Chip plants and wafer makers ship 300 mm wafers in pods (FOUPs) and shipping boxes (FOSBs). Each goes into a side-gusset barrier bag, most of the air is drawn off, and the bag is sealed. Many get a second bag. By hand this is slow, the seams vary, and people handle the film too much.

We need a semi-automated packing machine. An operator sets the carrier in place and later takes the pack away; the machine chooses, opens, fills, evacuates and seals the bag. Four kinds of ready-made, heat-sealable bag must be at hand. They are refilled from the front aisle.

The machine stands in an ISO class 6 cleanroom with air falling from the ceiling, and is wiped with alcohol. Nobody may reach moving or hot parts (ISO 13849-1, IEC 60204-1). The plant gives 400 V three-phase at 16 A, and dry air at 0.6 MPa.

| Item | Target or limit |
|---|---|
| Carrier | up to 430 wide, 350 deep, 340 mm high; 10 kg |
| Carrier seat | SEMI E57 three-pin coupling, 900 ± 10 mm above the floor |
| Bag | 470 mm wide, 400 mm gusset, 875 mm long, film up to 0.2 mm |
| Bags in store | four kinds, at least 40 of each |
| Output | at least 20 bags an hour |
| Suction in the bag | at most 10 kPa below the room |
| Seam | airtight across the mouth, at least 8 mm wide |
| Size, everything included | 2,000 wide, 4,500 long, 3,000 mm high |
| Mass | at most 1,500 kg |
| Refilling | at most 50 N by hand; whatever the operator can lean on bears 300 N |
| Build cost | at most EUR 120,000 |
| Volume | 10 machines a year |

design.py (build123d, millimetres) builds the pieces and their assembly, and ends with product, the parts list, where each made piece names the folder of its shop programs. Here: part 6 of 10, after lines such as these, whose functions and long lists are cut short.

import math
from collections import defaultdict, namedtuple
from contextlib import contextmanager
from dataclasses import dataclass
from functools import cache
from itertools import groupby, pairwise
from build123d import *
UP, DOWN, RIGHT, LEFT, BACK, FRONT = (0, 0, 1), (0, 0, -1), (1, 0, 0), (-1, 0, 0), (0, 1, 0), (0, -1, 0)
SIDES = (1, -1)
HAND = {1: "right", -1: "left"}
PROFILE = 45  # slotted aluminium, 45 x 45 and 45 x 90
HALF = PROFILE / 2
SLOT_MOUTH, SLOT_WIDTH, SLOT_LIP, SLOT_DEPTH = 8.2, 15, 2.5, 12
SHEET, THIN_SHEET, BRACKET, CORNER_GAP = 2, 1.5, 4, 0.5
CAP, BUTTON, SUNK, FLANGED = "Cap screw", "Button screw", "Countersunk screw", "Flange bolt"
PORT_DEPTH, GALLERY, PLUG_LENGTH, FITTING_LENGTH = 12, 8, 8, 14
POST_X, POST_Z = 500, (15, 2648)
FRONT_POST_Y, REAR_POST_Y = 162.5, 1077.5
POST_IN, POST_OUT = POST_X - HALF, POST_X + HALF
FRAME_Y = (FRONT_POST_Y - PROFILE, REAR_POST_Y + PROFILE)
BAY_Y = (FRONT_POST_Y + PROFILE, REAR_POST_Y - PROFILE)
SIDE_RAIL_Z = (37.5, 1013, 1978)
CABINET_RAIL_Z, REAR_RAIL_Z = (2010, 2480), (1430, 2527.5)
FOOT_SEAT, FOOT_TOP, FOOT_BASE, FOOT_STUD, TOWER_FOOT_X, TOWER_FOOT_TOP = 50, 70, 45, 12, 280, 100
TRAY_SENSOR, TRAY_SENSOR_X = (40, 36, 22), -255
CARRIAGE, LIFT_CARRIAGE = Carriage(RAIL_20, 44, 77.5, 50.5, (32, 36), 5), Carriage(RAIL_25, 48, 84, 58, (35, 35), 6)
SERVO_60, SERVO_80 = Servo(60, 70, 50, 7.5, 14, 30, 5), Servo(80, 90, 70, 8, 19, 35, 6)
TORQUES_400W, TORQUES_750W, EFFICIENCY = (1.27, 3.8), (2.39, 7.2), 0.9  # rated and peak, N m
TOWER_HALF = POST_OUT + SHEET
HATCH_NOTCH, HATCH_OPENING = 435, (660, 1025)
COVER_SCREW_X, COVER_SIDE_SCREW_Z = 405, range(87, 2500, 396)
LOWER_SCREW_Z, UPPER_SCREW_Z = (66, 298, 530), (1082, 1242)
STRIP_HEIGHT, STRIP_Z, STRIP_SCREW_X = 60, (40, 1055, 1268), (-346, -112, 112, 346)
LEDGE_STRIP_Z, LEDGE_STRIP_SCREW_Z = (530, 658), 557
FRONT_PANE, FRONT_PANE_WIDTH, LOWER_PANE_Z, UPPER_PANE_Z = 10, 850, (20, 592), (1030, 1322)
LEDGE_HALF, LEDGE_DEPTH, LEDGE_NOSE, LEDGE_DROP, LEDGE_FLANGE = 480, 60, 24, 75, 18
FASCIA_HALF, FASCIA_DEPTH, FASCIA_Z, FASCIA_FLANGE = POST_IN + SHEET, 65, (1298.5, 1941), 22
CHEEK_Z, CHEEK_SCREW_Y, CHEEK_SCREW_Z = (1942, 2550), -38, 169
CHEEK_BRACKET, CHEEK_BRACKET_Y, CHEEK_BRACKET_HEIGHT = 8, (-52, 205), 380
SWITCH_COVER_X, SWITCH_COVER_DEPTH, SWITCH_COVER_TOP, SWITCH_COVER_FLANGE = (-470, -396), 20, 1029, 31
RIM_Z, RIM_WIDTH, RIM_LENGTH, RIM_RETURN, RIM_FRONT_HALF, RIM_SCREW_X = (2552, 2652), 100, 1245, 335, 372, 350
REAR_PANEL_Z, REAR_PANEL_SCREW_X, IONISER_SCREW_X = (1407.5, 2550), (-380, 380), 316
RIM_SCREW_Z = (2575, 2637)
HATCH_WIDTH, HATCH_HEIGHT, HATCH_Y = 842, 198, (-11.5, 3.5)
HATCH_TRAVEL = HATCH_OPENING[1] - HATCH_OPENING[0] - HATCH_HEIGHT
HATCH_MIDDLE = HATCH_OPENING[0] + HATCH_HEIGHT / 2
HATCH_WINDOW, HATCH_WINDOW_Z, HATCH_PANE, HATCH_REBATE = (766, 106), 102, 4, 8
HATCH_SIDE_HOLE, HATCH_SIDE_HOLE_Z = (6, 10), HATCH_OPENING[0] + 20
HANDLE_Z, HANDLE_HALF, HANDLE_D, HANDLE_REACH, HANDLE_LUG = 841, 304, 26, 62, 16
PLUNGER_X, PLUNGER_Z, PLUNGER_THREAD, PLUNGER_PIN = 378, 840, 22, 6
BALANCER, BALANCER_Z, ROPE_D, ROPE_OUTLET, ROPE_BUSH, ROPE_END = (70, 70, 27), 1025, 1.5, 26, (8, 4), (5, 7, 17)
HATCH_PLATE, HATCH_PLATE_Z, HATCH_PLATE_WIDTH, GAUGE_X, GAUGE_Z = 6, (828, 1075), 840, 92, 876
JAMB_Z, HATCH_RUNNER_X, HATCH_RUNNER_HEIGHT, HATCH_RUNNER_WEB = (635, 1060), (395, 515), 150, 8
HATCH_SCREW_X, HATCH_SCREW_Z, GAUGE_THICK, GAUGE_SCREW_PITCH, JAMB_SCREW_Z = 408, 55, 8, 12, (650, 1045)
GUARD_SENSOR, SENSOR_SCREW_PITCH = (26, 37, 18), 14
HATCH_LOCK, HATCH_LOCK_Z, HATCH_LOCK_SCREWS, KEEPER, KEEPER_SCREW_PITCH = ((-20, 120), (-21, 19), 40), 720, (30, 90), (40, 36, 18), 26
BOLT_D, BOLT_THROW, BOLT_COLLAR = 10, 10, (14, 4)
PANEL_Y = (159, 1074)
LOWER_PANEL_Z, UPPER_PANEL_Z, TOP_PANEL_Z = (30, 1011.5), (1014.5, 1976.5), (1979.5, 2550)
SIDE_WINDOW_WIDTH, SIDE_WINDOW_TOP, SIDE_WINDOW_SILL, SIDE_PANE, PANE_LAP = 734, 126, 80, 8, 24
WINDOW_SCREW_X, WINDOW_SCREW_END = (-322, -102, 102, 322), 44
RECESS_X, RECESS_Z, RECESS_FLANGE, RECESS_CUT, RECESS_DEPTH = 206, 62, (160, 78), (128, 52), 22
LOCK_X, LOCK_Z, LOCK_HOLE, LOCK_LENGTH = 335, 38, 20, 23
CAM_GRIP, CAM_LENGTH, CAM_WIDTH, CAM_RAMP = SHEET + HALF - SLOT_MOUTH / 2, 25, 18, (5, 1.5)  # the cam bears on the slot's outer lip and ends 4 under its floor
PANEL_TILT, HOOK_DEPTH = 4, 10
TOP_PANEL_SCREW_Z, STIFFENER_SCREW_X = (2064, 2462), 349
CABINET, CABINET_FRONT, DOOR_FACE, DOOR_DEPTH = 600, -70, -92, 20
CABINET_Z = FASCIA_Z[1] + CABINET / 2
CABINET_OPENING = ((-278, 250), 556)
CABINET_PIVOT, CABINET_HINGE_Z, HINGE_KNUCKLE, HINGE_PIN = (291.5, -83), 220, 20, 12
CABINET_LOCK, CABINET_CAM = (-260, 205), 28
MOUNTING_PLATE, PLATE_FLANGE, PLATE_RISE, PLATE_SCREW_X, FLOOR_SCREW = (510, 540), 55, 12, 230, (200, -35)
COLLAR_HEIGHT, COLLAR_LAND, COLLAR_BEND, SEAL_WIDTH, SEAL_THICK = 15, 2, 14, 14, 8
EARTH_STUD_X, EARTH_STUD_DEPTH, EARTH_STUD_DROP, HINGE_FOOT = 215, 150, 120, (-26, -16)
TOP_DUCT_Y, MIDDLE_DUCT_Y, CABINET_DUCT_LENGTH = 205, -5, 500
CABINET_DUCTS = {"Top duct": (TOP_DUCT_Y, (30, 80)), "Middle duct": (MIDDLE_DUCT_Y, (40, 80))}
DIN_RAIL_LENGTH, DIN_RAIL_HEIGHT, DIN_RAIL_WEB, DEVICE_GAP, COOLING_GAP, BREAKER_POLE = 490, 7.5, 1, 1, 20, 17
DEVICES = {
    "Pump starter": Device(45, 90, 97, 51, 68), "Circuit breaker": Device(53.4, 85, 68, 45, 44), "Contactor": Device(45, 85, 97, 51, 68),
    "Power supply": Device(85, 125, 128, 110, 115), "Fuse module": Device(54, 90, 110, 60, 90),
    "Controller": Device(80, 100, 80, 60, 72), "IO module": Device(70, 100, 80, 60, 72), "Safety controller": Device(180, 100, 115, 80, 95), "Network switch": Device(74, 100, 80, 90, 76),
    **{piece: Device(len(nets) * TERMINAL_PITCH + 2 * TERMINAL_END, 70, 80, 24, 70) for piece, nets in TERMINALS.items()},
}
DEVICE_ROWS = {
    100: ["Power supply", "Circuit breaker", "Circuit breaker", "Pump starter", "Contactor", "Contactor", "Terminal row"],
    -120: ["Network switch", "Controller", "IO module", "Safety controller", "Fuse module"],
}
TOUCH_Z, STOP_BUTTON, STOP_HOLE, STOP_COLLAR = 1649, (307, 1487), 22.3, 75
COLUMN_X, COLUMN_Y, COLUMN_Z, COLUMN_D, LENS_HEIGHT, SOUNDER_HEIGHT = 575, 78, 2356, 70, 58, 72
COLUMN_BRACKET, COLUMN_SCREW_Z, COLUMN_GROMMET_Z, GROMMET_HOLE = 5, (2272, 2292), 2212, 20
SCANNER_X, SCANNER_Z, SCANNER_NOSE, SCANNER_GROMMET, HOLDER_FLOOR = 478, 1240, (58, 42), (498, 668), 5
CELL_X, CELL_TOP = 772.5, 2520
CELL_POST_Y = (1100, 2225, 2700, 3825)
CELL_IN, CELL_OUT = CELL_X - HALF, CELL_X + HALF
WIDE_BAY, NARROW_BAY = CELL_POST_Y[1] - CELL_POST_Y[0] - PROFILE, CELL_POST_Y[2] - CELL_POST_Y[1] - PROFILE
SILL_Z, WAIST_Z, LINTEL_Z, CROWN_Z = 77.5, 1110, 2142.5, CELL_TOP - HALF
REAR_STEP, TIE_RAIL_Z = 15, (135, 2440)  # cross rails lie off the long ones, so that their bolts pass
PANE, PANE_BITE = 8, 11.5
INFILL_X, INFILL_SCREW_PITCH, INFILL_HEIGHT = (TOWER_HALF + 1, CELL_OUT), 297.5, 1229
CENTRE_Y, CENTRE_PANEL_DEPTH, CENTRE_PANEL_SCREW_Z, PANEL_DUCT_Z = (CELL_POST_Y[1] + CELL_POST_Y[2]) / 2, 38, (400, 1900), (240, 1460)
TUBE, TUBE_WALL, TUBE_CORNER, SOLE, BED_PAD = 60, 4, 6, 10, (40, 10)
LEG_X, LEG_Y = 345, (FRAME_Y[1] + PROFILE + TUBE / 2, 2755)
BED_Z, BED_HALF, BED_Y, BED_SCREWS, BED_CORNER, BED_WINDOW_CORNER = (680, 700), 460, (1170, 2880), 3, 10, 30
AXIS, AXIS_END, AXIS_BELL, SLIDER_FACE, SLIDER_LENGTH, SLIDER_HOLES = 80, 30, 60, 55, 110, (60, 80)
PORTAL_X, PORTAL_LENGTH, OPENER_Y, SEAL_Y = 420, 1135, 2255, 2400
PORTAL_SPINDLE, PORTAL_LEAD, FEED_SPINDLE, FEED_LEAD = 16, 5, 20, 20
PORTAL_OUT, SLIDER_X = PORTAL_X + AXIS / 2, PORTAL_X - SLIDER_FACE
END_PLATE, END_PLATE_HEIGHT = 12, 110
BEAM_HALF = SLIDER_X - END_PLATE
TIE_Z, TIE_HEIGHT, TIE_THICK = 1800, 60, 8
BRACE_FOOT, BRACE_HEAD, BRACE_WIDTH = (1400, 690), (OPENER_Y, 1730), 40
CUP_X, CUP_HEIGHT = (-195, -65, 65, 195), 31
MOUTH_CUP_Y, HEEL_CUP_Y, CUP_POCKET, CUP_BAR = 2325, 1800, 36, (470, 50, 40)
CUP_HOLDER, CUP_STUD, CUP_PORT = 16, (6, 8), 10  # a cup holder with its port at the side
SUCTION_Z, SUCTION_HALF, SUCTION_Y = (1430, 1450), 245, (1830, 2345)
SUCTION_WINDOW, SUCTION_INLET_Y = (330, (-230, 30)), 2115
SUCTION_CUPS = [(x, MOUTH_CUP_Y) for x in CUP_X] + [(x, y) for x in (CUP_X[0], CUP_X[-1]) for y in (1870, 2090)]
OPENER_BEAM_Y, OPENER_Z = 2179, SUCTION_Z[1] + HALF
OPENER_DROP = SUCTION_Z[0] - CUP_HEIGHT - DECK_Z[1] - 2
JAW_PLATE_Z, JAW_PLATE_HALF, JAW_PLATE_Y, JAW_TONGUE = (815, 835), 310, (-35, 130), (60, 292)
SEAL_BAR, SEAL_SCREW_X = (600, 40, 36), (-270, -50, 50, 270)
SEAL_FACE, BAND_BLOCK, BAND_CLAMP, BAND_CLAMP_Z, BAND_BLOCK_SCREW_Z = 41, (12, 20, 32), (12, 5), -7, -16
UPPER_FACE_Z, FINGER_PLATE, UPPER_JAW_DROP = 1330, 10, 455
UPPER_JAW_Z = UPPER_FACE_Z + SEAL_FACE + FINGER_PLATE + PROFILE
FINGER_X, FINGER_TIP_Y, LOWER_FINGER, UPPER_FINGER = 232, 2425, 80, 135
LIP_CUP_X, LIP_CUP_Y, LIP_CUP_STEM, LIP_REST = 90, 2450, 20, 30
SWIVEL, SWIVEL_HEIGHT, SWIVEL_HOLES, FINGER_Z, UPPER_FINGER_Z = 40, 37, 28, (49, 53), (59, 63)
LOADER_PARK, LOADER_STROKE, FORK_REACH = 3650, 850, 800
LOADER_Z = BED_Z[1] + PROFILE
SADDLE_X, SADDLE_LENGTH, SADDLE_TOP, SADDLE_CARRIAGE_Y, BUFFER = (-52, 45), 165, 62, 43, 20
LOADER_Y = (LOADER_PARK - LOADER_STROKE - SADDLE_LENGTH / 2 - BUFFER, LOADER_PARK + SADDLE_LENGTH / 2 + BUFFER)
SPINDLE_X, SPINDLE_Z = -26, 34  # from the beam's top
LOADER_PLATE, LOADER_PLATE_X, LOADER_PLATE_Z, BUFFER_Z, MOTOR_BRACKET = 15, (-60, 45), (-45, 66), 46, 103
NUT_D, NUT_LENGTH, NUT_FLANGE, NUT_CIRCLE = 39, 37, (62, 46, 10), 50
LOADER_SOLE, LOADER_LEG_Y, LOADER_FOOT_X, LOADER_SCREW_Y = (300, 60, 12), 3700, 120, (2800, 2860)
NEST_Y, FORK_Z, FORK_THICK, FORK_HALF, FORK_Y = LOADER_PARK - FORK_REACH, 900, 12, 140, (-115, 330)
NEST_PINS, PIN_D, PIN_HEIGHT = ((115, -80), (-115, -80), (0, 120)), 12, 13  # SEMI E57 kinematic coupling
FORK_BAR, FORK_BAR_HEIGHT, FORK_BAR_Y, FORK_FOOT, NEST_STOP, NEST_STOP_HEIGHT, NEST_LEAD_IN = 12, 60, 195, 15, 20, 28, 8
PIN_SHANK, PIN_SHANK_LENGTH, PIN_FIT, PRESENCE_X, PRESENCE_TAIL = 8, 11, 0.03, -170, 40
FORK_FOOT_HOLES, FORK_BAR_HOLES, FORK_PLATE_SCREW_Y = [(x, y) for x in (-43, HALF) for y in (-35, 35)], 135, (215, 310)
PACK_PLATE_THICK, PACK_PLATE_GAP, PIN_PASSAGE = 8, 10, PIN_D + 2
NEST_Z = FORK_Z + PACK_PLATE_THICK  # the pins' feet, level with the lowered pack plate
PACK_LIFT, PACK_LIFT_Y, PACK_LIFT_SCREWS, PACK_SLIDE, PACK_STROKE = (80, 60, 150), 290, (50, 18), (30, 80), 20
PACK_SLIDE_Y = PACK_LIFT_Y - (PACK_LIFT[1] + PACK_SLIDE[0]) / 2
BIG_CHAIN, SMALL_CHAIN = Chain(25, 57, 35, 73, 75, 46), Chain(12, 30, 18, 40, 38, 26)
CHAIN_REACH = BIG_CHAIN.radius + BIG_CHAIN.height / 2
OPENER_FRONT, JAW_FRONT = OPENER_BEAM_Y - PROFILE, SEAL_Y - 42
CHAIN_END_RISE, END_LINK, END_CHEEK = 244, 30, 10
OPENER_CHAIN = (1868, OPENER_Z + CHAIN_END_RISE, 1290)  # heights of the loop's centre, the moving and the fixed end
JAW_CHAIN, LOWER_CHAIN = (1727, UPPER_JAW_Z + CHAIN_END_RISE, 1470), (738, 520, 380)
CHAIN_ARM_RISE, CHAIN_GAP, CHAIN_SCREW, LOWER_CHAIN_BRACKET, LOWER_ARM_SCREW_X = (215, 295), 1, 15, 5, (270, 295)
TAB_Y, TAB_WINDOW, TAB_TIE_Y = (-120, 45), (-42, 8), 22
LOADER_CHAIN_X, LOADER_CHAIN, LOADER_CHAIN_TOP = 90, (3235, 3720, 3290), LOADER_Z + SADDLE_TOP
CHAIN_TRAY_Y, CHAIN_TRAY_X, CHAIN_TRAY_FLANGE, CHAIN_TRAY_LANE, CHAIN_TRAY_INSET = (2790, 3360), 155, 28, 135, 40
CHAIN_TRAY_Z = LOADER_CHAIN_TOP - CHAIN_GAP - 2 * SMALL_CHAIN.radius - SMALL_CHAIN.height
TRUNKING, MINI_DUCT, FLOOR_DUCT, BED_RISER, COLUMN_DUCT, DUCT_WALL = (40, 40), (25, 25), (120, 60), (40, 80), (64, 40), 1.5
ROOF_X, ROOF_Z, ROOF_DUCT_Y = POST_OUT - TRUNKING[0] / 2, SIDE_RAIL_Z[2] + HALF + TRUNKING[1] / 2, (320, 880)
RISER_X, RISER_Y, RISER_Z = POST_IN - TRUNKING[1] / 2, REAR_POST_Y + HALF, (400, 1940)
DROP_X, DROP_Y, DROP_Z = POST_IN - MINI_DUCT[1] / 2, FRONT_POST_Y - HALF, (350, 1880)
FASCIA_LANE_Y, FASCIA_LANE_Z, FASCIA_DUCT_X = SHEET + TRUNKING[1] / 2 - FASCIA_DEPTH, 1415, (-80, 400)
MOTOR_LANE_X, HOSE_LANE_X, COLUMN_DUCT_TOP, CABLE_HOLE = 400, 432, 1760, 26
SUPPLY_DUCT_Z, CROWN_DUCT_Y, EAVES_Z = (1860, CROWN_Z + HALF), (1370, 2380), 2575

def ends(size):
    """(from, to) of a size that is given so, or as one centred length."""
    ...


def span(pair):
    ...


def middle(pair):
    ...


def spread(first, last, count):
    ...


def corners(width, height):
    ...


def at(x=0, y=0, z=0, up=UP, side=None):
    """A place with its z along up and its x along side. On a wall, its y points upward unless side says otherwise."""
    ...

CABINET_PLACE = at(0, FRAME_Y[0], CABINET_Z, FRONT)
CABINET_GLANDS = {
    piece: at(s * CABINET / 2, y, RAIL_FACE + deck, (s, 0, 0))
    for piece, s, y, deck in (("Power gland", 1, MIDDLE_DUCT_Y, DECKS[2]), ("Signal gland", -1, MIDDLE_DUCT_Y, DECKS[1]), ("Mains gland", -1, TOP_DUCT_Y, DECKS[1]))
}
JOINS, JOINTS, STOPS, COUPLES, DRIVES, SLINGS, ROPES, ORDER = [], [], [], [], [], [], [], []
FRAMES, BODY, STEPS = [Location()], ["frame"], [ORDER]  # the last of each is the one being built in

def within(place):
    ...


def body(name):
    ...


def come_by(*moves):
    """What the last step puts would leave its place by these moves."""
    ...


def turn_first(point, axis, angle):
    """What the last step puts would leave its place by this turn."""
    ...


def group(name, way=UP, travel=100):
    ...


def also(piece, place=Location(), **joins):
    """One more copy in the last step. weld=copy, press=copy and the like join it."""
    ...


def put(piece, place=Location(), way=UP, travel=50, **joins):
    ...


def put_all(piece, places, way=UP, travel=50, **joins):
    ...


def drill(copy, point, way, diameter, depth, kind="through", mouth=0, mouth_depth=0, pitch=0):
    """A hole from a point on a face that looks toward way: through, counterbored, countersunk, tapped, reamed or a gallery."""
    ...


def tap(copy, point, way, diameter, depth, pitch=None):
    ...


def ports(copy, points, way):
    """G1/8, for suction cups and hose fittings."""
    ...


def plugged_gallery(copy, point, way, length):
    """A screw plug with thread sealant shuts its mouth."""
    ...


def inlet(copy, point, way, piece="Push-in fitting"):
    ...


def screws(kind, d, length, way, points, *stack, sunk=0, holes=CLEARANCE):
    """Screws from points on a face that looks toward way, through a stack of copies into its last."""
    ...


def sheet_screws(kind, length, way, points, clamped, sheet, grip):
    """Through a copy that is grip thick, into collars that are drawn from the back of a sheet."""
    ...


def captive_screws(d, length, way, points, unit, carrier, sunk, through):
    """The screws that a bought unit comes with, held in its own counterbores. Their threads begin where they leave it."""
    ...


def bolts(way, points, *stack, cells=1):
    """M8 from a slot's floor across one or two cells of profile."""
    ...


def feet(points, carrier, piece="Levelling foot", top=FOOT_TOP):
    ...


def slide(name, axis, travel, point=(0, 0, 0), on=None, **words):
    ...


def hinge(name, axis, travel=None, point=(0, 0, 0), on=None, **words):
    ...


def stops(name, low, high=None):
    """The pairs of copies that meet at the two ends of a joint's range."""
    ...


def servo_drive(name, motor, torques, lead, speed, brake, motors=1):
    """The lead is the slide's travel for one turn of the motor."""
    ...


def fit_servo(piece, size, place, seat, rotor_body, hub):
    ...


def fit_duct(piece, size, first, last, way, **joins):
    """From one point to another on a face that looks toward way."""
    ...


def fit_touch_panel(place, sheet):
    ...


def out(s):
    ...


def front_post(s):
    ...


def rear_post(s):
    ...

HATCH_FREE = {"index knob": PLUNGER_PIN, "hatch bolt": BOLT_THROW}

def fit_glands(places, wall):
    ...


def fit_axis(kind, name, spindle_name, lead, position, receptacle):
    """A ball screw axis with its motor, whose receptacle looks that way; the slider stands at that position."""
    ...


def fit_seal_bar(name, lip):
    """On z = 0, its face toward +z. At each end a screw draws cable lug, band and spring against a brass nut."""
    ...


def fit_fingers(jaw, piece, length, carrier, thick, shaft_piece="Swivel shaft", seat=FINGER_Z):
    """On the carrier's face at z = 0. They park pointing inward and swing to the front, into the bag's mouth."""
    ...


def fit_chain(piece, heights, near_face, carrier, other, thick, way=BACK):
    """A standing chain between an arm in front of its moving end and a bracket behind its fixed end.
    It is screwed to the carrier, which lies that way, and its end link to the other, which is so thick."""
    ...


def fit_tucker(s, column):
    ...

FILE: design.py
def lay_out_portal():
    columns, sliders, plates = {}, {}, {}
    for name, y, z, drop in (("opener", OPENER_Y, OPENER_Z, OPENER_DROP), ("upper jaw", SEAL_Y, UPPER_JAW_Z, UPPER_JAW_DROP)):
        slide(name, UP, [-drop, 0], (0, y, z))
        for s in SIDES:
            with within(at(s * PORTAL_X, y, BED_Z[1], side=out(s))):
                columns[y, s], sliders[y, s], motor = fit_axis("Portal", name, f"{name} spindle {HAND[s]}", PORTAL_LEAD, z - BED_Z[1], LEFT if name == "opener" else (0, s, 0))
                screws(CAP, 8, 40, DOWN, [(a, b, -span(BED_Z)) for a, b in corners(SLIDER_HOLES[0], SLIDER_HOLES[0])], "Bed-1", columns[y, s])
            if name == "opener":
                fit_tucker(s, columns[y, s])
        servo_drive(name, motor, TORQUES_400W, PORTAL_LEAD, 250, True, motors=2)  # a gantry pair
        with body(name):
            with group(f"{name} beam", FRONT if name == "opener" else BACK, 200):
                if name == "opener":
                    beam, end_plate = put("Opener beam", at(-BEAM_HALF, OPENER_BEAM_Y, z, RIGHT, UP)), "Opener end plate"
                    cores = [(OPENER_BEAM_Y + a, z) for a in ends(PROFILE)]
                    sucker = put("Suction plate", at(0, middle(SUCTION_Y), SUCTION_Z[0]), DOWN)
                    screws(SUNK, 8, 40, DOWN, [(a, OPENER_BEAM_Y + b, SUCTION_Z[0]) for a, b in corners(2 * middle(CUP_X), PROFILE)], sucker, beam)
                    plugged_gallery(sucker, (SUCTION_HALF, MOUTH_CUP_Y, middle(SUCTION_Z)), RIGHT, SUCTION_HALF - CUP_X[0] + GALLERY)
                    for x in (CUP_X[0], CUP_X[-1]):
                        plugged_gallery(sucker, (x, SUCTION_Y[0], middle(SUCTION_Z)), FRONT, MOUTH_CUP_Y - SUCTION_Y[0] + GALLERY)
                    inlet(sucker, (CUP_X[-1], SUCTION_INLET_Y, SUCTION_Z[1]), UP, "Large push-in fitting")
                    ports(sucker, [(*cup, SUCTION_Z[0]) for cup in SUCTION_CUPS], DOWN)
                    put_all("Suction cup", [at(*cup, SUCTION_Z[0]) for cup in SUCTION_CUPS], DOWN, 12)
                else:
                    beam, end_plate = put("Jaw beam", at(-BEAM_HALF, y, z, RIGHT)), "Jaw end plate"
                    cores = [(y, z + a) for a in ends(PROFILE)]
                    with within(at(0, y, UPPER_FACE_Z + SEAL_FACE, DOWN, LEFT)):
                        carrier = put("Finger plate", at(z=-FINGER_PLATE))
                        bar = fit_seal_bar("upper seal bar", "Sponge lip")
                        fit_fingers("upper", "Upper finger", UPPER_FINGER, carrier, FINGER_PLATE, "Long swivel shaft", UPPER_FINGER_Z)
                    screws(CAP, 6, 100, UP, [(x, y, z + PROFILE) for x in SEAL_SCREW_X], beam, carrier, bar, sunk=SLOT_DEPTH)
                    for s in SIDES:
                        point = (s * LIP_CUP_X, LIP_CUP_Y, UPPER_FACE_Z + SEAL_FACE)
                        tap(carrier, point, DOWN, CUP_STUD[0], FINGER_PLATE)
                        put("Lip cup", at(*point, side=BACK), DOWN)
                for s in SIDES:
                    plates[y, s] = put(end_plate, at(s * BEAM_HALF, y, z, out(s), BACK), out(s))
                    screws(SUNK, 8, 30, out(s), [(s * SLIDER_X, *core) for core in cores], plates[y, s], beam)
            for s in SIDES:
                screws(CAP, 6, 20, out(-s), [(s * BEAM_HALF, y + a, z + b) for a, b in corners(*SLIDER_HOLES)], plates[y, s], sliders[y, s])
    tie = put("Portal tie", at(0, SEAL_Y + AXIS / 2, TIE_Z, BACK), BACK)
    for s in SIDES:
        screws(CAP, 6, 20, BACK, [(s * PORTAL_X + x, SEAL_Y + AXIS / 2 + TIE_THICK, TIE_Z) for x in ends(SLIDER_HOLES[0])], tie, columns[SEAL_Y, s])
        link = put("Column link", at(s * PORTAL_OUT, (OPENER_Y + SEAL_Y) / 2, TIE_Z, out(s)), out(s))
        for y in (OPENER_Y, SEAL_Y):
            screws(CAP, 8, 20, out(s), [(s * (PORTAL_OUT + TIE_THICK), y, TIE_Z)], link, columns[y, s])
    foot, head = Vector(-PORTAL_OUT, *BRACE_FOOT), Vector(-PORTAL_OUT, *BRACE_HEAD)
    brace = put("Portal brace", at(*(foot + head) / 2, LEFT, tuple(head - foot)), LEFT)
    for point, carrier in ((BRACE_FOOT, "Bed-1"), (BRACE_HEAD, columns[OPENER_Y, -1])):
        screws(CAP, 8, 20, LEFT, [(-PORTAL_OUT - TIE_THICK, *point)], brace, carrier)
    for name, piece, y, z, front, heights in (("opener", "Opener", OPENER_Y, OPENER_Z, OPENER_FRONT, OPENER_CHAIN), ("upper jaw", "Jaw", SEAL_Y, UPPER_JAW_Z, JAW_FRONT, JAW_CHAIN)):
        with body(name), within(at(SLIDER_X - END_PLATE / 2, front, z, FRONT)):
            arm = put("Chain arm", way=RIGHT, travel=250)
            screws(CAP, 5, 12, UP, [(0, a * CHAIN_SCREW, BRACKET) for a in SIDES], arm, plates[y, 1])
        bracket = put(f"{piece} chain bracket", at(PORTAL_OUT, front + CHAIN_GAP + 2 * CHAIN_REACH, heights[2]), RIGHT)
        screws(CAP, 8, 16, RIGHT, [(PORTAL_OUT + BRACKET, y, heights[2] + a) for a in ends(PROFILE)], bracket, columns[y, 1])
        fit_chain(f"{name.capitalize()} chain", heights, front + CHAIN_GAP, bracket, arm, BRACKET)
    rear, leg_face = SEAL_Y + JAW_PLATE_Y[1] + BRACKET, LEG_Y[1] - TUBE / 2
    with body("lower jaw"):
        arm = put("Lower chain arm", at(JAW_PLATE_HALF, rear, middle(JAW_PLATE_Z), FRONT), RIGHT, 100)
        screws(CAP, 5, 12, BACK, [(x, rear, middle(JAW_PLATE_Z)) for x in LOWER_ARM_SCREW_X], arm, "Jaw plate-1")
    bracket = put("Lower chain bracket", at(LEG_X, leg_face, LOWER_CHAIN[2], FRONT), FRONT)
    screws(BUTTON, 6, 10, FRONT, [(LEG_X, leg_face - LOWER_CHAIN_BRACKET, LOWER_CHAIN[2] + a) for a in ends(PROFILE)], bracket, "Rear leg-1")
    with body("lower jaw"):
        fit_chain("Lower jaw chain", LOWER_CHAIN, rear, arm, bracket, LOWER_CHAIN_BRACKET, FRONT)
    for s in SIDES:
        x, y = s * (MOTOR_LANE_X + HOSE_LANE_X) / 2, SEAL_Y + AXIS / 2
        fit_duct(f"Column duct {HAND[s]}", COLUMN_DUCT, (x, y, BED_Z[1]), (x, y, COLUMN_DUCT_TOP), BACK, glue=columns[SEAL_Y, s])


def fit_loader_plate(piece, y, way, beam):
    """At that end of the beam, with the buffer that stops the saddle."""
    inward = tuple(-Vector(way))
    with group(piece.lower(), way):
        end = put(piece, at(0, y + max(way[1], 0) * LOADER_PLATE, 0, FRONT))
        buffer = put("Buffer", at(HALF, y, BUFFER_Z, inward), inward)
        tap(end, (HALF, y, BUFFER_Z), inward, 6, LOADER_PLATE)
    screws(CAP, 8, 30, way, [(x, y + way[1] * LOADER_PLATE, -HALF) for x in ends(PROFILE)], end, beam)
    return end, buffer


def lay_out_loader():
    slide("loader", FRONT, [0, LOADER_STROKE], (HALF, LOADER_PARK, LOADER_Z))
    with group("loader slide", BACK, 500):
        beam = put("Loader beam", at(0, LOADER_Y[0], LOADER_Z - HALF, BACK, UP))
        leg = put("Loader leg", at(0, LOADER_LEG_Y, FOOT_SEAT + LOADER_SOLE[2], side=BACK), DOWN)
        screws(CAP, 8, 55, UP, [(x, LOADER_LEG_Y, LOADER_Z) for x in ends(PROFILE)], beam, leg, sunk=SLOT_DEPTH + 5)  # the rail's slot bar passes over their heads
        sole = put("Loader sole", at(0, LOADER_LEG_Y, FOOT_SEAT), DOWN)
        screws(CAP, 8, 30, DOWN, [(x, LOADER_LEG_Y, FOOT_SEAT) for x in ends(PROFILE)], sole, leg)
        feet([(s * LOADER_FOOT_X, LOADER_LEG_Y) for s in SIDES], sole)
        with within(at(z=LOADER_Z)):
            put("Loader rail", at(HALF, middle(LOADER_Y)), BACK, span(LOADER_Y) + 10, clamp=beam)
            with body("loader"):
                centres = [LOADER_PARK + s * SADDLE_CARRIAGE_Y for s in SIDES]
                carriages = put_all("Loader carriage", [at(HALF, y) for y in centres], BACK, 200)
                saddle = put("Saddle", at(y=LOADER_PARK))
                for runner, y in zip(carriages, centres):
                    screws(CAP, 5, 30, UP, [(HALF + a, y + b, SADDLE_TOP) for a, b in corners(*CARRIAGE.holes)], saddle, runner, sunk=8)
                nut_seat = at(SPINDLE_X, LOADER_PARK - SADDLE_LENGTH / 2, SPINDLE_Z, BACK)
                nut = put("Loader nut", nut_seat, FRONT, 250)
            shoulder = (SPINDLE_X, LOADER_Y[0] - LOADER_PLATE, SPINDLE_Z)
            with hinge("loader spindle", FRONT, point=shoulder):
                spindle = also("Loader spindle", at(*shoulder, BACK))
            with body("loader"), within(nut_seat):
                screws(CAP, 5, 20, DOWN, [(x, y, -NUT_FLANGE[2]) for x, y in corners(NUT_CIRCLE * math.sin(math.pi / 6), NUT_CIRCLE * math.cos(math.pi / 6))], nut, saddle)
            front, front_buffer = fit_loader_plate("Loader drive plate", LOADER_Y[0], FRONT, beam)
            rear, rear_buffer = fit_loader_plate("Loader end plate", LOADER_Y[1], BACK, beam)
            with within(at(SPINDLE_X, LOADER_Y[1] + LOADER_PLATE, SPINDLE_Z, FRONT)):
                put("Spindle bearing outer", way=DOWN)
                with body("loader spindle"):
                    also("Spindle bearing inner", press=spindle)
                    put("Circlip", at(z=-1), DOWN, 10, snap=spindle)
            with within(at(*shoulder, FRONT)):
                bracket = put("Motor bracket", travel=80)
                with body("loader spindle"):
                    also("Fixed bearing", press=spindle)
                    coupling = put("Coupling", at(z=MOTOR_BRACKET - AXIS_BELL + 1), travel=AXIS_BELL + 5, clamp=spindle)
                pitch = SERVO_60.circle / math.sqrt(2)
                screws(CAP, 5, 20, DOWN, [(x, y, -LOADER_PLATE) for x, y in corners(pitch, pitch)], front, bracket, sunk=6)
                motor = fit_servo("Loader motor", SERVO_60, at(z=MOTOR_BRACKET, up=DOWN, side=BACK), bracket, "loader spindle", coupling)
    screws(CAP, 8, 40, DOWN, [(x, y, BED_Z[0]) for x in ends(PROFILE) for y in LOADER_SCREW_Y], "Bed-1", beam)
    stops("loader", [saddle, rear_buffer], [saddle, front_buffer])
    COUPLES.append({"follows": "loader spindle", "drive": "loader", "ratio": -360 / FEED_LEAD, "between": [spindle, nut], "unit": True})
    servo_drive("loader", motor, TORQUES_400W, FEED_LEAD, 300, False)


def fit_loader_chain():
    """Beside the beam, with its bend toward the front. Returns the end link."""
    centre, moving, fixed = LOADER_CHAIN
    tray = put("Chain tray", at(PROFILE, middle(CHAIN_TRAY_Y), CHAIN_TRAY_Z), RIGHT)
    points = [(PROFILE + BRACKET, middle(CHAIN_TRAY_Y) + y, LOADER_Z - HALF) for y in ends(span(CHAIN_TRAY_Y) - 2 * CHAIN_TRAY_INSET)]
    screws(CAP, 6, 25, RIGHT, points, tray, "Loader beam-1")
    chain = put("Loader chain", at(LOADER_CHAIN_X, centre, CHAIN_TRAY_Z + SMALL_CHAIN.radius + SMALL_CHAIN.height / 2, LEFT, DOWN))
    with body("loader"):
        link = also("Loader end link", at(LOADER_CHAIN_X, moving + TAB_Y[1] - END_LINK, LOADER_CHAIN_TOP, side=LEFT))
    points = [(LOADER_CHAIN_X + x, fixed - CHAIN_SCREW, CHAIN_TRAY_Z + SMALL_CHAIN.height) for x in ends(CHAIN_SCREW)]
    screws(CAP, 5, 8, UP, points, chain, tray, sunk=(SMALL_CHAIN.height + SMALL_CHAIN.inner_height) / 2)
    return link


def fit_pack_lift(nest):
    with within(at(0, NEST_Y, FORK_Z)):
        with group("pack lift"):
            case = put("Pack lift", at(y=PACK_LIFT_Y))
            with slide("pack lift", UP, [0, PACK_STROKE], (0, PACK_SLIDE_Y, 0)):
                runner = also("Pack lift slide", at(y=PACK_LIFT_Y))
                cover = put("Pack plate", way=DOWN)
                for x, y in NEST_PINS:
                    drill(cover, (x, y, 0), DOWN, PIN_PASSAGE, PACK_PLATE_THICK)
                screws(SUNK, 6, 20, DOWN, [(x, PACK_SLIDE_Y, 0) for x in ends(PACK_LIFT_SCREWS[0])], cover, runner)
        screws(SUNK, 8, 25, DOWN, [(x, PACK_LIFT_Y + PACK_LIFT_SCREWS[1], -FORK_THICK) for x in ends(PACK_LIFT_SCREWS[0])], nest, case)
    DRIVES.append({"joint": "pack lift", "by": [case, runner], "rated": 250, "peak": 250, "speed": 20, "brake": True})
    stops("pack lift", [runner, case])


def lay_out_fork():
    link = fit_loader_chain()
    with body("loader"):
        foot_z, stop_y, stop_z = LOADER_Z + SADDLE_TOP, NEST_Y + FORK_BAR_Y + NEST_STOP, FORK_Z + FORK_BAR_HEIGHT - NEST_STOP_HEIGHT / 2
        with group("fork"):
            foot = put("Fork foot", at(0, LOADER_PARK, foot_z))
            bars = {s: put("Fork bar", at(s * (FORK_HALF - FORK_BAR / 2), NEST_Y, FORK_Z, RIGHT), out(s)) for s in SIDES}
            nest = put("Fork plate", at(0, NEST_Y, FORK_Z - FORK_THICK), DOWN)
            for x, y in NEST_PINS:
                drill(nest, (x, NEST_Y + y, FORK_Z - FORK_THICK), DOWN, PIN_SHANK, FORK_THICK, "reamed")
            put_all("Nest pin", [at(x, NEST_Y + y, NEST_Z) for x, y in NEST_PINS], press=nest)
            fit_pack_lift(nest)
            stop = put("Nest stop", at(0, stop_y, stop_z, FRONT), travel=70)
            for s, bar in bars.items():
                screws(CAP, 6, 30, out(s), [(s * FORK_HALF, LOADER_PARK + y, foot_z + FORK_FOOT / 2) for y in ends(FORK_BAR_HOLES)], bar, foot)
                screws(CAP, 6, 30, out(s), [(s * FORK_HALF, stop_y - NEST_STOP / 2, stop_z)], bar, stop)
                screws(SUNK, 5, 25, DOWN, [(s * (FORK_HALF - FORK_BAR / 2), NEST_Y + y, FORK_Z - FORK_THICK) for y in FORK_PLATE_SCREW_Y], nest, bar)
        screws(CAP, 8, 30, UP, [(x, LOADER_PARK + y, foot_z + FORK_FOOT) for x, y in FORK_FOOT_HOLES], foot, "Saddle-1")
        screws(CAP, 4, 25, UP, [(LOADER_CHAIN_X + x, LOADER_CHAIN[1] - END_LINK / 2, foot_z + FORK_FOOT) for x in ends(SMALL_CHAIN.width + END_CHEEK)], foot, link)

def fit_balancer(s, slot_y, jamb, runner):
    reel = put("Hatch balancer", at(s * POST_IN, slot_y, BALANCER_Z, out(-s)), out(-s))
    captive_screws(6, 40, out(-s), [(s * (POST_IN - BALANCER[2]), slot_y, BALANCER_Z)], reel, jamb, sunk=6, through=BALANCER[2] + SLOT_LIP)
    x, y, web = s * (POST_IN - BALANCER[2] / 2), slot_y - ROPE_OUTLET, HATCH_Y[1] + HATCH_RUNNER_WEB
    tap(runner, (x, web, HATCH_MIDDLE), BACK, ROPE_END[0], HATCH_RUNNER_WEB)
    with body("hatch"):
        put("Rope anchor", at(x, web, HATCH_MIDDLE, BACK), BACK, 20)
    ROPES.append({"d": ROPE_D, "finish": "stainless steel", "through": [["frame", (x, y, BALANCER_Z - BALANCER[1] / 2 - ROPE_BUSH[1]), DOWN], ["hatch", (x, y, HATCH_MIDDLE + ROPE_END[0] / 2), DOWN]]})


def lay_out_hatch_guides():
    jamb_y = FRAME_Y[0] - 2 * PROFILE
    slide("hatch", UP, [0, HATCH_TRAVEL], (0, jamb_y, HATCH_MIDDLE), after=HATCH_FREE, holds_by=["Index knob-1", "Hatch plate-1"])
    for s in SIDES:
        jamb = put("Hatch jamb", at(s * POST_X, jamb_y + PROFILE, JAMB_Z[0]), FRONT)
        screws(CAP, 8, 90, FRONT, [(s * POST_X, jamb_y, z) for z in JAMB_SCREW_Z], jamb, front_post(s), sunk=SLOT_DEPTH + 8)
        with body("hatch"):
            runner = put("Hatch runner", at(s * POST_X, jamb_y, HATCH_MIDDLE, (0, 0, s), out(s)), UP, span(JAMB_Z))
        fit_balancer(s, jamb_y + HALF, jamb, runner)
    with body("hatch"):
        with within(at(HATCH_LOCK[2] / 2 - POST_IN, HATCH_Y[1] + HATCH_RUNNER_WEB, HATCH_LOCK_Z, BACK, UP)):
            captive_screws(4, 20, UP, [(x, 0, KEEPER[2]) for x in ends(KEEPER_SCREW_PITCH)], put("Hatch keeper", way=[(0, 0, 30), (0, 150, 0)]), runner, sunk=5.5, through=KEEPER[2])
    with within(at(-POST_IN, jamb_y + HALF, HATCH_LOCK_Z, RIGHT, UP)):
        case = put("Hatch lock", way=[(0, -BOLT_THROW, 0), (0, 0, 2 * HATCH_LOCK[2]), (HATCH_RUNNER_HEIGHT, 0, 0), (0, 200, 0)])
        with slide("hatch bolt", FRONT, [0, BOLT_THROW], (0, 0, HATCH_LOCK[2] / 2)):
            bolt = also("Hatch bolt")
        screws(CAP, 5, 45, UP, [(x, 0, HATCH_LOCK[2]) for x in HATCH_LOCK_SCREWS], case, jamb, sunk=15)
    DRIVES.append({"joint": "hatch bolt", "by": [case, bolt], "rated": 10, "peak": 10, "speed": 100, "brake": False})
    stops("hatch bolt", [bolt, case])
    fit_sensor("Tray sensor", at(TRAY_SENSOR_X, FRAME_Y[0] - PROFILE, FOOT_SEAT + PROFILE + HALF, FRONT), "Front base beam-1", TRAY_SENSOR[2])


def fit_sensor(piece, place, carrier, height=GUARD_SENSOR[2]):
    with within(place):
        captive_screws(4, 35, UP, [(x, 0, height) for x in ends(SENSOR_SCREW_PITCH)], put(piece), carrier, sunk=height - 13.5, through=height)


def lay_out_tower_front():
    def cover(s):
        return f"Corner cover {HAND[s]}-1"

    pane_y = SHEET + FRONT_PANE
    lower = put("Lower front pane", at(0, pane_y, middle(LOWER_PANE_Z), FRONT), FRONT)
    for s in SIDES:
        put(f"Corner cover {HAND[s]}", at(s * TOWER_HALF), FRONT, 200)
        screws(BUTTON, 6, 20, out(s), [(s * TOWER_HALF, FRAME_Y[0] + HALF, z) for z in COVER_SIDE_SCREW_Z], cover(s), front_post(s))
    strip = put("Ledge strip", at(0, SHEET, middle(LEDGE_STRIP_Z), FRONT), FRONT)
    screws(BUTTON, 6, 12, FRONT, [(x, 0, LEDGE_STRIP_SCREW_Z) for x in STRIP_SCREW_X], strip, lower)
    ledge = put("Ledge", at(z=HATCH_OPENING[0]), FRONT)
    screws(BUTTON, 5, 12, FRONT, [(x, -SHEET, HATCH_OPENING[0] - LEDGE_DROP - LEDGE_FLANGE / 2) for x in STRIP_SCREW_X], ledge, strip, lower)
    with body("hatch"):
        with group("hatch", FRONT):
            window = at(0, HATCH_Y[1], HATCH_OPENING[0] + HATCH_WINDOW_Z, FRONT)
            frame = put("Hatch frame", window)
            for s in SIDES:
                drill(frame, (s * HATCH_WIDTH / 2, middle(HATCH_Y), HATCH_SIDE_HOLE_Z), out(s), *HATCH_SIDE_HOLE)
            put("Hatch pane", window, BACK, glue=frame)
            handle = put("Hatch handle", at(0, HATCH_Y[0], HANDLE_Z, FRONT), FRONT)
            screws(CAP, 6, 20, BACK, [(s * HANDLE_HALF, HATCH_Y[1], HANDLE_Z) for s in SIDES], frame, handle, sunk=7)
            with within(at(PLUNGER_X, HATCH_Y[0], PLUNGER_Z, FRONT)):
                tap(frame, (0, 0, 0), UP, 12, span(HATCH_Y), 1.5)
                plunger = put("Index plunger")
                with slide("index knob", UP, [0, PLUNGER_PIN], holds_by=["Index knob-1", plunger]):
                    stops("index knob", [also("Index knob"), plunger])
        for s, runner in zip(SIDES, ("Hatch runner-1", "Hatch runner-2")):
            screws(SUNK, 5, 20, BACK, [(s * HATCH_SCREW_X, HATCH_Y[1] + HATCH_RUNNER_WEB, HATCH_MIDDLE + a * HATCH_SCREW_Z) for a in SIDES], runner, frame)
    with group("hatch plate", UP, 1900):
        backing = put("Hatch plate", at(0, pane_y + HATCH_PLATE, HATCH_PLATE_Z[0], FRONT))
        gauge = put("Fill gauge", at(0, pane_y + HATCH_PLATE + GAUGE_THICK, GAUGE_Z, FRONT), BACK)
        screws(BUTTON, 5, 12, FRONT, [(x, pane_y, GAUGE_Z + z) for x, z in corners(2 * GAUGE_X, GAUGE_SCREW_PITCH)], gauge)
    STEPS[-1][-1]["aside"] = {"Index knob-1": [0, -PLUNGER_PIN, 0]}
    upper = put("Upper front pane", at(0, pane_y, middle(UPPER_PANE_Z), FRONT), UP, 1700)
    strips = put_all("Cross strip", [at(0, SHEET, z, FRONT) for z in STRIP_Z], FRONT)
    for strip, z, length, behind in zip(strips, STRIP_Z, (12, 20, 12), ([lower], [upper, backing], [upper])):
        screws(BUTTON, 6, length, FRONT, [(x, 0, z) for x in STRIP_SCREW_X], strip, *behind)
    stops("hatch", [frame, ledge], [frame, strips[1]])
    for s in SIDES:
        for pane, heights in ((lower, LOWER_SCREW_Z), (upper, UPPER_SCREW_Z)):
            screws(BUTTON, 6, 12, FRONT, [(s * COVER_SCREW_X, 0, z) for z in heights], cover(s), pane)
    hood = put("Switch cover", at(SWITCH_COVER_X[0], 0, HATCH_OPENING[0]), FRONT)
    screws(BUTTON, 6, 12, FRONT, [(-COVER_SCREW_X, -SHEET, SWITCH_COVER_TOP + SWITCH_COVER_FLANGE / 2)], hood, cover(-1), upper)
    with group("fascia", FRONT):
        fascia = put("Fascia", at(z=FASCIA_Z[0]))
        fit_touch_panel(at(0, -FASCIA_DEPTH, TOUCH_Z, FRONT), fascia)
        fit_duct("Fascia duct", TRUNKING, *[(x, SHEET - FASCIA_DEPTH, FASCIA_LANE_Z) for x in FASCIA_DUCT_X], BACK, glue=fascia)
        with within(at(STOP_BUTTON[0], -FASCIA_DEPTH - 1, STOP_BUTTON[1], FRONT)):
            put("Stop collar", at(z=-1))
            button = put("Stop button")
            with slide("stop button", DOWN, [0, 5], holds_by=["Stop button head-1", button]):
                stops("stop button", [also("Stop button head"), button])
            put("Stop button contacts", way=DOWN)
    screws(BUTTON, 6, 12, FRONT, [(x, 0, FASCIA_Z[0] + FASCIA_FLANGE / 2) for x in STRIP_SCREW_X], fascia, upper)
    for s in SIDES:
        z = middle(CHEEK_Z)
        bracket = put("Cheek bracket", at(s * POST_IN, 0, z, out(-s), BACK), FRONT, 250)
        screws(CAP, 8, 30, out(-s), [(s * (POST_IN - CHEEK_BRACKET), FRONT_POST_Y + HALF, z + a * CHEEK_SCREW_Z) for a in SIDES], bracket, front_post(s))
        cheek = put("Cheek", at(s * FASCIA_HALF, -FASCIA_DEPTH, z, (0, 0, s), out(s)), FRONT, 80)
        screws(BUTTON, 6, 10, out(s), [(s * FASCIA_HALF, CHEEK_SCREW_Y, z + a * CHEEK_SCREW_Z) for a in SIDES], cheek, bracket)
        with within(at(s * COLUMN_X, COLUMN_Y, COLUMN_Z, side=out(s))):
            base = put("Signal base", way=RIGHT)
            for k, piece in enumerate(("Blue lens", "Green lens", "Amber lens", "Red lens", "Sounder")):
                also(piece, at(z=k * LENS_HEIGHT))
        sheet_screws(BUTTON, 10, out(s), [(s * (TOWER_HALF + COLUMN_BRACKET), COLUMN_Y, z) for z in COLUMN_SCREW_Z], base, cover(s), COLUMN_BRACKET)
        put("Grommet", at(s * TOWER_HALF, COLUMN_Y, COLUMN_GROMMET_Z, out(s)), out(s), snap=cover(s))
    put("Grommet", at(SCANNER_GROMMET[0], 0, SCANNER_GROMMET[1], FRONT), FRONT, snap=cover(1))
    with within(at(SCANNER_X, 0, SCANNER_Z, FRONT)):
        holder = put("Scanner holder")
        sheet_screws(SUNK, 10, UP, [(x, 0, HOLDER_FLOOR) for x in ends(SCANNER_NOSE[0] / 2)], holder, cover(1), HOLDER_FLOOR)
        put("Scanner", rests=holder)
        put("Scanner lead", way="threaded")


def lay_out_cabinet():
    with within(CABINET_PLACE):
        rim_z, face = FRAME_Y[0] - CABINET_FRONT, THIN_SHEET + PLATE_RISE + SHEET
        with group("cabinet", travel=250):
            cabinet = put("Cabinet")
            put("Earth stud", at(CABINET / 2 - THIN_SHEET, -EARTH_STUD_DROP, EARTH_STUD_DEPTH, LEFT), LEFT, weld=cabinet)
            rim = put("Cabinet rim", at(z=rim_z - THIN_SHEET), weld=cabinet)
            put("Cabinet collar", at(z=rim_z), weld=rim)
        with group("mounting plate", [(middle(CABINET_OPENING[0]), 0, 5), (0, 0, 250)]):
            board = put("Mounting plate", at(z=THIN_SHEET))
            for piece, (y, size) in CABINET_DUCTS.items():
                fit_duct(piece, size, *[(x, y, face) for x in ends(CABINET_DUCT_LENGTH)], UP, glue=board)
            for y, devices in DEVICE_ROWS.items():
                rail = put("DIN rail", at(0, y, face))
                sheet_screws(BUTTON, 8, UP, [(x, y, face + DIN_RAIL_WEB) for x in ends(DIN_RAIL_LENGTH - 14)], rail, board, DIN_RAIL_WEB)
                rooms = [DEVICES[device].width + (COOLING_GAP if device == "Power supply" else DEVICE_GAP) for device in devices]
                for k, device in enumerate(devices):
                    put(device, at(sum(rooms[:k]) + (DEVICES[device].width + DEVICE_GAP - sum(rooms)) / 2, y, face + DIN_RAIL_HEIGHT), snap=rail)
        for z, rail in zip(CABINET_RAIL_Z, ("Cabinet rail-1", "Cabinet rail-2")):
            screws(CAP, 8, 25, UP, [(s * PLATE_SCREW_X, z - CABINET_Z, THIN_SHEET + SHEET) for s in SIDES], board, cabinet, rail)
    sheet_screws(BUTTON, 8, UP, [(s * FLOOR_SCREW[0], FLOOR_SCREW[1], FASCIA_Z[1] + THIN_SHEET) for s in SIDES], cabinet, "Fascia-1", THIN_SHEET)
    with within(CABINET_PLACE):
        fit_glands(CABINET_GLANDS, cabinet)


def lay_out_cabinet_door():
    locks = {f"cabinet lock {level}": at(CABINET_LOCK[0], DOOR_FACE, CABINET_Z + s * CABINET_LOCK[1], FRONT) for level, s in zip(("upper", "lower"), SIDES)}
    heights, hooked = (CABINET_Z - CABINET_HINGE_Z, CABINET_Z + CABINET_HINGE_Z), CABINET_OPENING[0][0] - CABINET_LOCK[0] + CABINET_CAM
    for z in heights:
        arm = put("Cabinet hinge arm", at(*CABINET_PIVOT, z), FRONT)
        screws(CAP, 5, 10, BACK, [(CABINET_PIVOT[0] + middle(HINGE_FOOT), CABINET_FRONT + THIN_SHEET, z)], "Cabinet rim-1", arm)
        come_by((0, 12, 0), (-PROFILE, 0, 0), (0, -150, 0))
    hung = [(0, 0, HINGE_PIN + 1), (hooked + 1, 0, 0), (0, -100, 0)]
    with hinge("cabinet door", UP, [0, 100], (*CABINET_PIVOT, CABINET_Z), after=dict.fromkeys(locks, 90), lifts_off=True), group("cabinet door", hung):
        door = put("Cabinet door", at(0, DOOR_FACE, CABINET_Z, BACK))
        put("Earth stud", at(EARTH_STUD_X, DOOR_FACE + THIN_SHEET, CABINET_Z - EARTH_STUD_DROP, BACK), BACK, weld=door)
        put_all("Cabinet hinge eye", [at(*CABINET_PIVOT, z + HINGE_KNUCKLE) for z in heights], BACK, weld=door)
        seal = put("Cabinet seal", at(0, DOOR_FACE + THIN_SHEET + SEAL_THICK, CABINET_Z, FRONT), BACK, glue=door)
        for name, place in locks.items():
            with within(place):
                put("Cabinet lock", snap=door)
                with hinge(name, UP, [0, 90]):
                    put("Cabinet lock insert", way=DOWN)
    stops("cabinet door", [seal, "Cabinet collar-1"], [door, arm])


def fit_service_panel(s, level, heights, rail_z):
    height = span(heights)
    top, bottom = -SIDE_WINDOW_TOP, SIDE_WINDOW_SILL - height
    points = [(x, y, SHEET) for x in WINDOW_SCREW_X for y in (top + PANE_LAP / 2, bottom - PANE_LAP / 2)]
    points += [(x, y, SHEET) for x in ends(SIDE_WINDOW_WIDTH + PANE_LAP) for y in spread(top - WINDOW_SCREW_END, bottom + WINDOW_SCREW_END, 5)]
    name = f"{level.lower()} panel {HAND[s]}"
    locks = {f"{name} lock {k + 1}": a * LOCK_X for k, a in enumerate(SIDES)}
    with within(at(s * POST_OUT, middle(PANEL_Y), heights[1], out(s))):
        with hinge(name, RIGHT, [0, PANEL_TILT], (0, -height, 0), after=dict.fromkeys(locks, 90), lifts_off=True):  # it tilts on its hook, then lifts off
            with group(name, [(0, HOOK_DEPTH + 1, 0), (0, 0, 60)]):
                panel = put(f"{level} service panel")
                put("Panel hook", at(s * (middle(BAY_Y) - middle(PANEL_Y)), rail_z + HALF - heights[1], 0, LEFT, UP), DOWN, weld=panel)
                screws(BUTTON, 5, 10, UP, points, panel, put(f"{level} side pane", at(0, (top + bottom) / 2, -SIDE_PANE), DOWN))
                put_all("Recessed grip", [at(a * RECESS_X, -RECESS_Z, SHEET) for a in SIDES], snap=panel)
            for lock, x in locks.items():
                with within(at(x, -LOCK_Z, SHEET)):
                    put("Panel lock", snap=panel)
                    with hinge(lock, UP, [0, 90]):
                        put("Panel lock cam", at(z=-CAM_GRIP), DOWN, 150)
                    turn_first((0, 0, 0), UP, 90)


def lay_out_tower_sides():
    slot_y = (FRONT_POST_Y + HALF, REAR_POST_Y - HALF)
    rims = {}
    for s in SIDES:
        fit_service_panel(s, "Lower", LOWER_PANEL_Z, SIDE_RAIL_Z[0])
        fit_service_panel(s, "Upper", UPPER_PANEL_Z, SIDE_RAIL_Z[1])
        with within(at(s * POST_OUT, middle(PANEL_Y), 0, out(s))), group(f"top panel {HAND[s]}"):
            panel = put(f"Top panel {HAND[s]}", at(y=middle(TOP_PANEL_Z)))
            stiffener = put("Panel stiffener", at(0, TOP_PANEL_SCREW_Z[0], 0, DOWN), DOWN)
            screws(BUTTON, 6, 12, UP, [(k * STIFFENER_SCREW_X, TOP_PANEL_SCREW_Z[0], SHEET) for k in (-1, 0, 1)], panel, stiffener)
        rims[s] = put(f"Side rim {HAND[s]}", at(s * TOWER_HALF, 0, RIM_Z[1]), UP, 120)
        for post, y in zip((front_post(s), rear_post(s)), slot_y):
            screws(BUTTON, 6, 20, out(s), [(s * TOWER_HALF, y, z) for z in TOP_PANEL_SCREW_Z], panel, post)
        screws(BUTTON, 6, 20, out(s), [(s * TOWER_HALF, slot_y[1], z) for z in RIM_SCREW_Z], rims[s], rear_post(s))
        screws(BUTTON, 6, 20, out(s), [(s * TOWER_HALF, FRAME_Y[0] + HALF, RIM_SCREW_Z[0])], rims[s], front_post(s))
    rim = put("Front rim", at(0, -SHEET, RIM_Z[1]), UP, 120)
    for s in SIDES:
        sheet_screws(BUTTON, 8, FRONT, [(s * RIM_SCREW_X, -SHEET, RIM_SCREW_Z[1])], rim, rims[s], SHEET)


def lay_out_tower_rear():
    rear = FRAME_Y[1] + PROFILE
    panel = put("Rear panel", at(0, rear, middle(REAR_PANEL_Z), BACK), BACK)
    for rail, z in zip(("Rear rail-1", "Rear rail-2"), REAR_RAIL_Z):
        screws(BUTTON, 6, 20, BACK, [(x, rear + SHEET, z) for x in REAR_PANEL_SCREW_X], panel, rail)
    with within(at(0, rear - HALF, REAR_RAIL_Z[0] - HALF, DOWN)):
        screws(BUTTON, 6, 20, UP, [(s * IONISER_SCREW_X, 0, 3) for s in SIDES], put("Ioniser bar"), "Rear rail-1")


def lay_out_tower_ducts():
    for s, rail in zip(SIDES, ("Side rail-3", "Side rail-6")):
        fit_duct(f"Roof duct {HAND[s]}", TRUNKING, *[(s * ROOF_X, y, SIDE_RAIL_Z[2] + HALF) for y in ROOF_DUCT_Y], UP, glue=rail)
        fit_duct(f"Rear riser {HAND[s]}", TRUNKING, *[(s * POST_IN, RISER_Y, z) for z in RISER_Z], out(-s), glue=rear_post(s))
        fit_duct(f"Front riser {HAND[s]}", MINI_DUCT, *[(s * POST_IN, DROP_Y, z) for z in DROP_Z], out(-s), glue=front_post(s))
    fit_duct("Eaves duct", MINI_DUCT, *[(-POST_IN, y, EAVES_Z) for y in (FRONT_POST_Y, FRAME_Y[1])], RIGHT, glue=[front_post(-1), rear_post(-1)])


def lay_out_cell_wall(s):
    """One long wall, tied to the tower. Returns its four posts and the rails of its front bay."""
    x, heights = s * CELL_X, (SILL_Z, LINTEL_Z) if s > 0 else (SILL_Z, WAIST_Z, LINTEL_Z)
    middles = ("Cell second post right", "Cell third post right") if s > 0 else ("Cell middle post left",) * 2
    bay_y = [middle(CELL_POST_Y[k : k + 2]) for k in range(3)]
    ties = put_all("Tie rail", [at(s * POST_OUT, CELL_POST_Y[0], z, out(s)) for z in TIE_RAIL_Z], out(s))
    with group(f"cell wall {HAND[s]}", out(s)):
        posts, rails = [put(f"Cell front post {HAND[s]}", at(x, CELL_POST_Y[0], FOOT_SEAT))], {}
        for k, piece in enumerate((*middles, f"Cell rear post {HAND[s]}")):
            if k != 1:
                rails[k] = put_all("Guard bay rail" if (s, k) == (-1, 0) else "Bay rail", [at(x, CELL_POST_Y[k] + HALF, z, BACK) for z in heights], BACK)
            if (s, k) == (-1, 2):
                put_all("Wall pane", [at(x - PANE / 2, bay_y[k], middle(heights[n : n + 2]), RIGHT) for n in range(2)], BACK, WIDE_BAY + 50)
            posts.append(put(piece, at(x, CELL_POST_Y[k + 1], FOOT_SEAT), BACK))
            for rail, z in zip(rails.get(k, ()), heights):
                bolts(BACK, [(x, CELL_POST_Y[k + 1] + HALF, z)], posts[k + 1], rail)
                if k or z != SILL_Z:
                    bolts(FRONT, [(x, CELL_POST_Y[k] - HALF, z)], posts[k], rail)
        rails[1] = put_all("Short rail", [at(x, CELL_POST_Y[1] + HALF, z, BACK) for z in (SILL_Z, LINTEL_Z)], out(s))
        for piece, y in zip(("Wide top pane", "Narrow top pane", "Wide top pane"), bay_y):
            put(piece, at(x - PANE / 2, y, (LINTEL_Z + CROWN_Z) / 2, RIGHT), UP, 400)
        crown = put("Crown rail", at(x, CELL_POST_Y[0] + HALF, CROWN_Z, BACK))
        bolts(BACK, [(x, CELL_POST_Y[3] + HALF, CROWN_Z)], posts[3], crown)
        panel = put("Operator panel" if s > 0 else "Supply panel", at(s * CELL_OUT, bay_y[1], WAIST_Z, out(-s)), out(s))
        for k, a in ((1, 1), (2, -1)):
            bolts(UP, [(x, CELL_POST_Y[k], CELL_TOP)], crown, posts[k])
            screws(BUTTON, 6, 20, (0, a, 0), [(x, CELL_POST_Y[k] + a * (HALF + SHEET), z) for z in CENTRE_PANEL_SCREW_Z], panel, posts[k])
        for rail, z, a in zip(rails[1], (SILL_Z, LINTEL_Z), SIDES):
            screws(BUTTON, 6, 20, (0, 0, a), [(x, bay_y[1], z + a * (HALF + SHEET))], panel, rail)
        for post, y in zip(posts, CELL_POST_Y):
            feet([(x, y)], post)
    for tie, z in zip(ties, TIE_RAIL_Z):
        bolts(out(-s), [(s * POST_IN, CELL_POST_Y[0], z)], rear_post(s), tie)
        bolts(out(s), [(s * CELL_OUT, CELL_POST_Y[0], z)], posts[0], tie)
    face = CELL_POST_Y[0] - HALF
    for rail, z, a in ((rails[0][0], SILL_Z, 1), (crown, CROWN_Z, -1)):
        infill = put("Infill panel", at(x, face, z + 2 * a * INFILL_SCREW_PITCH, FRONT, out(s)), out(s), 300)
        screws(BUTTON, 8, 65, FRONT, [(x, face - SHEET, z)], infill, posts[0], rail)
        screws(BUTTON, 8, 20, FRONT, [(x, face - SHEET, z + k * a * INFILL_SCREW_PITCH) for k in range(1, 5)], infill, posts[0])
    return posts, rails[0]
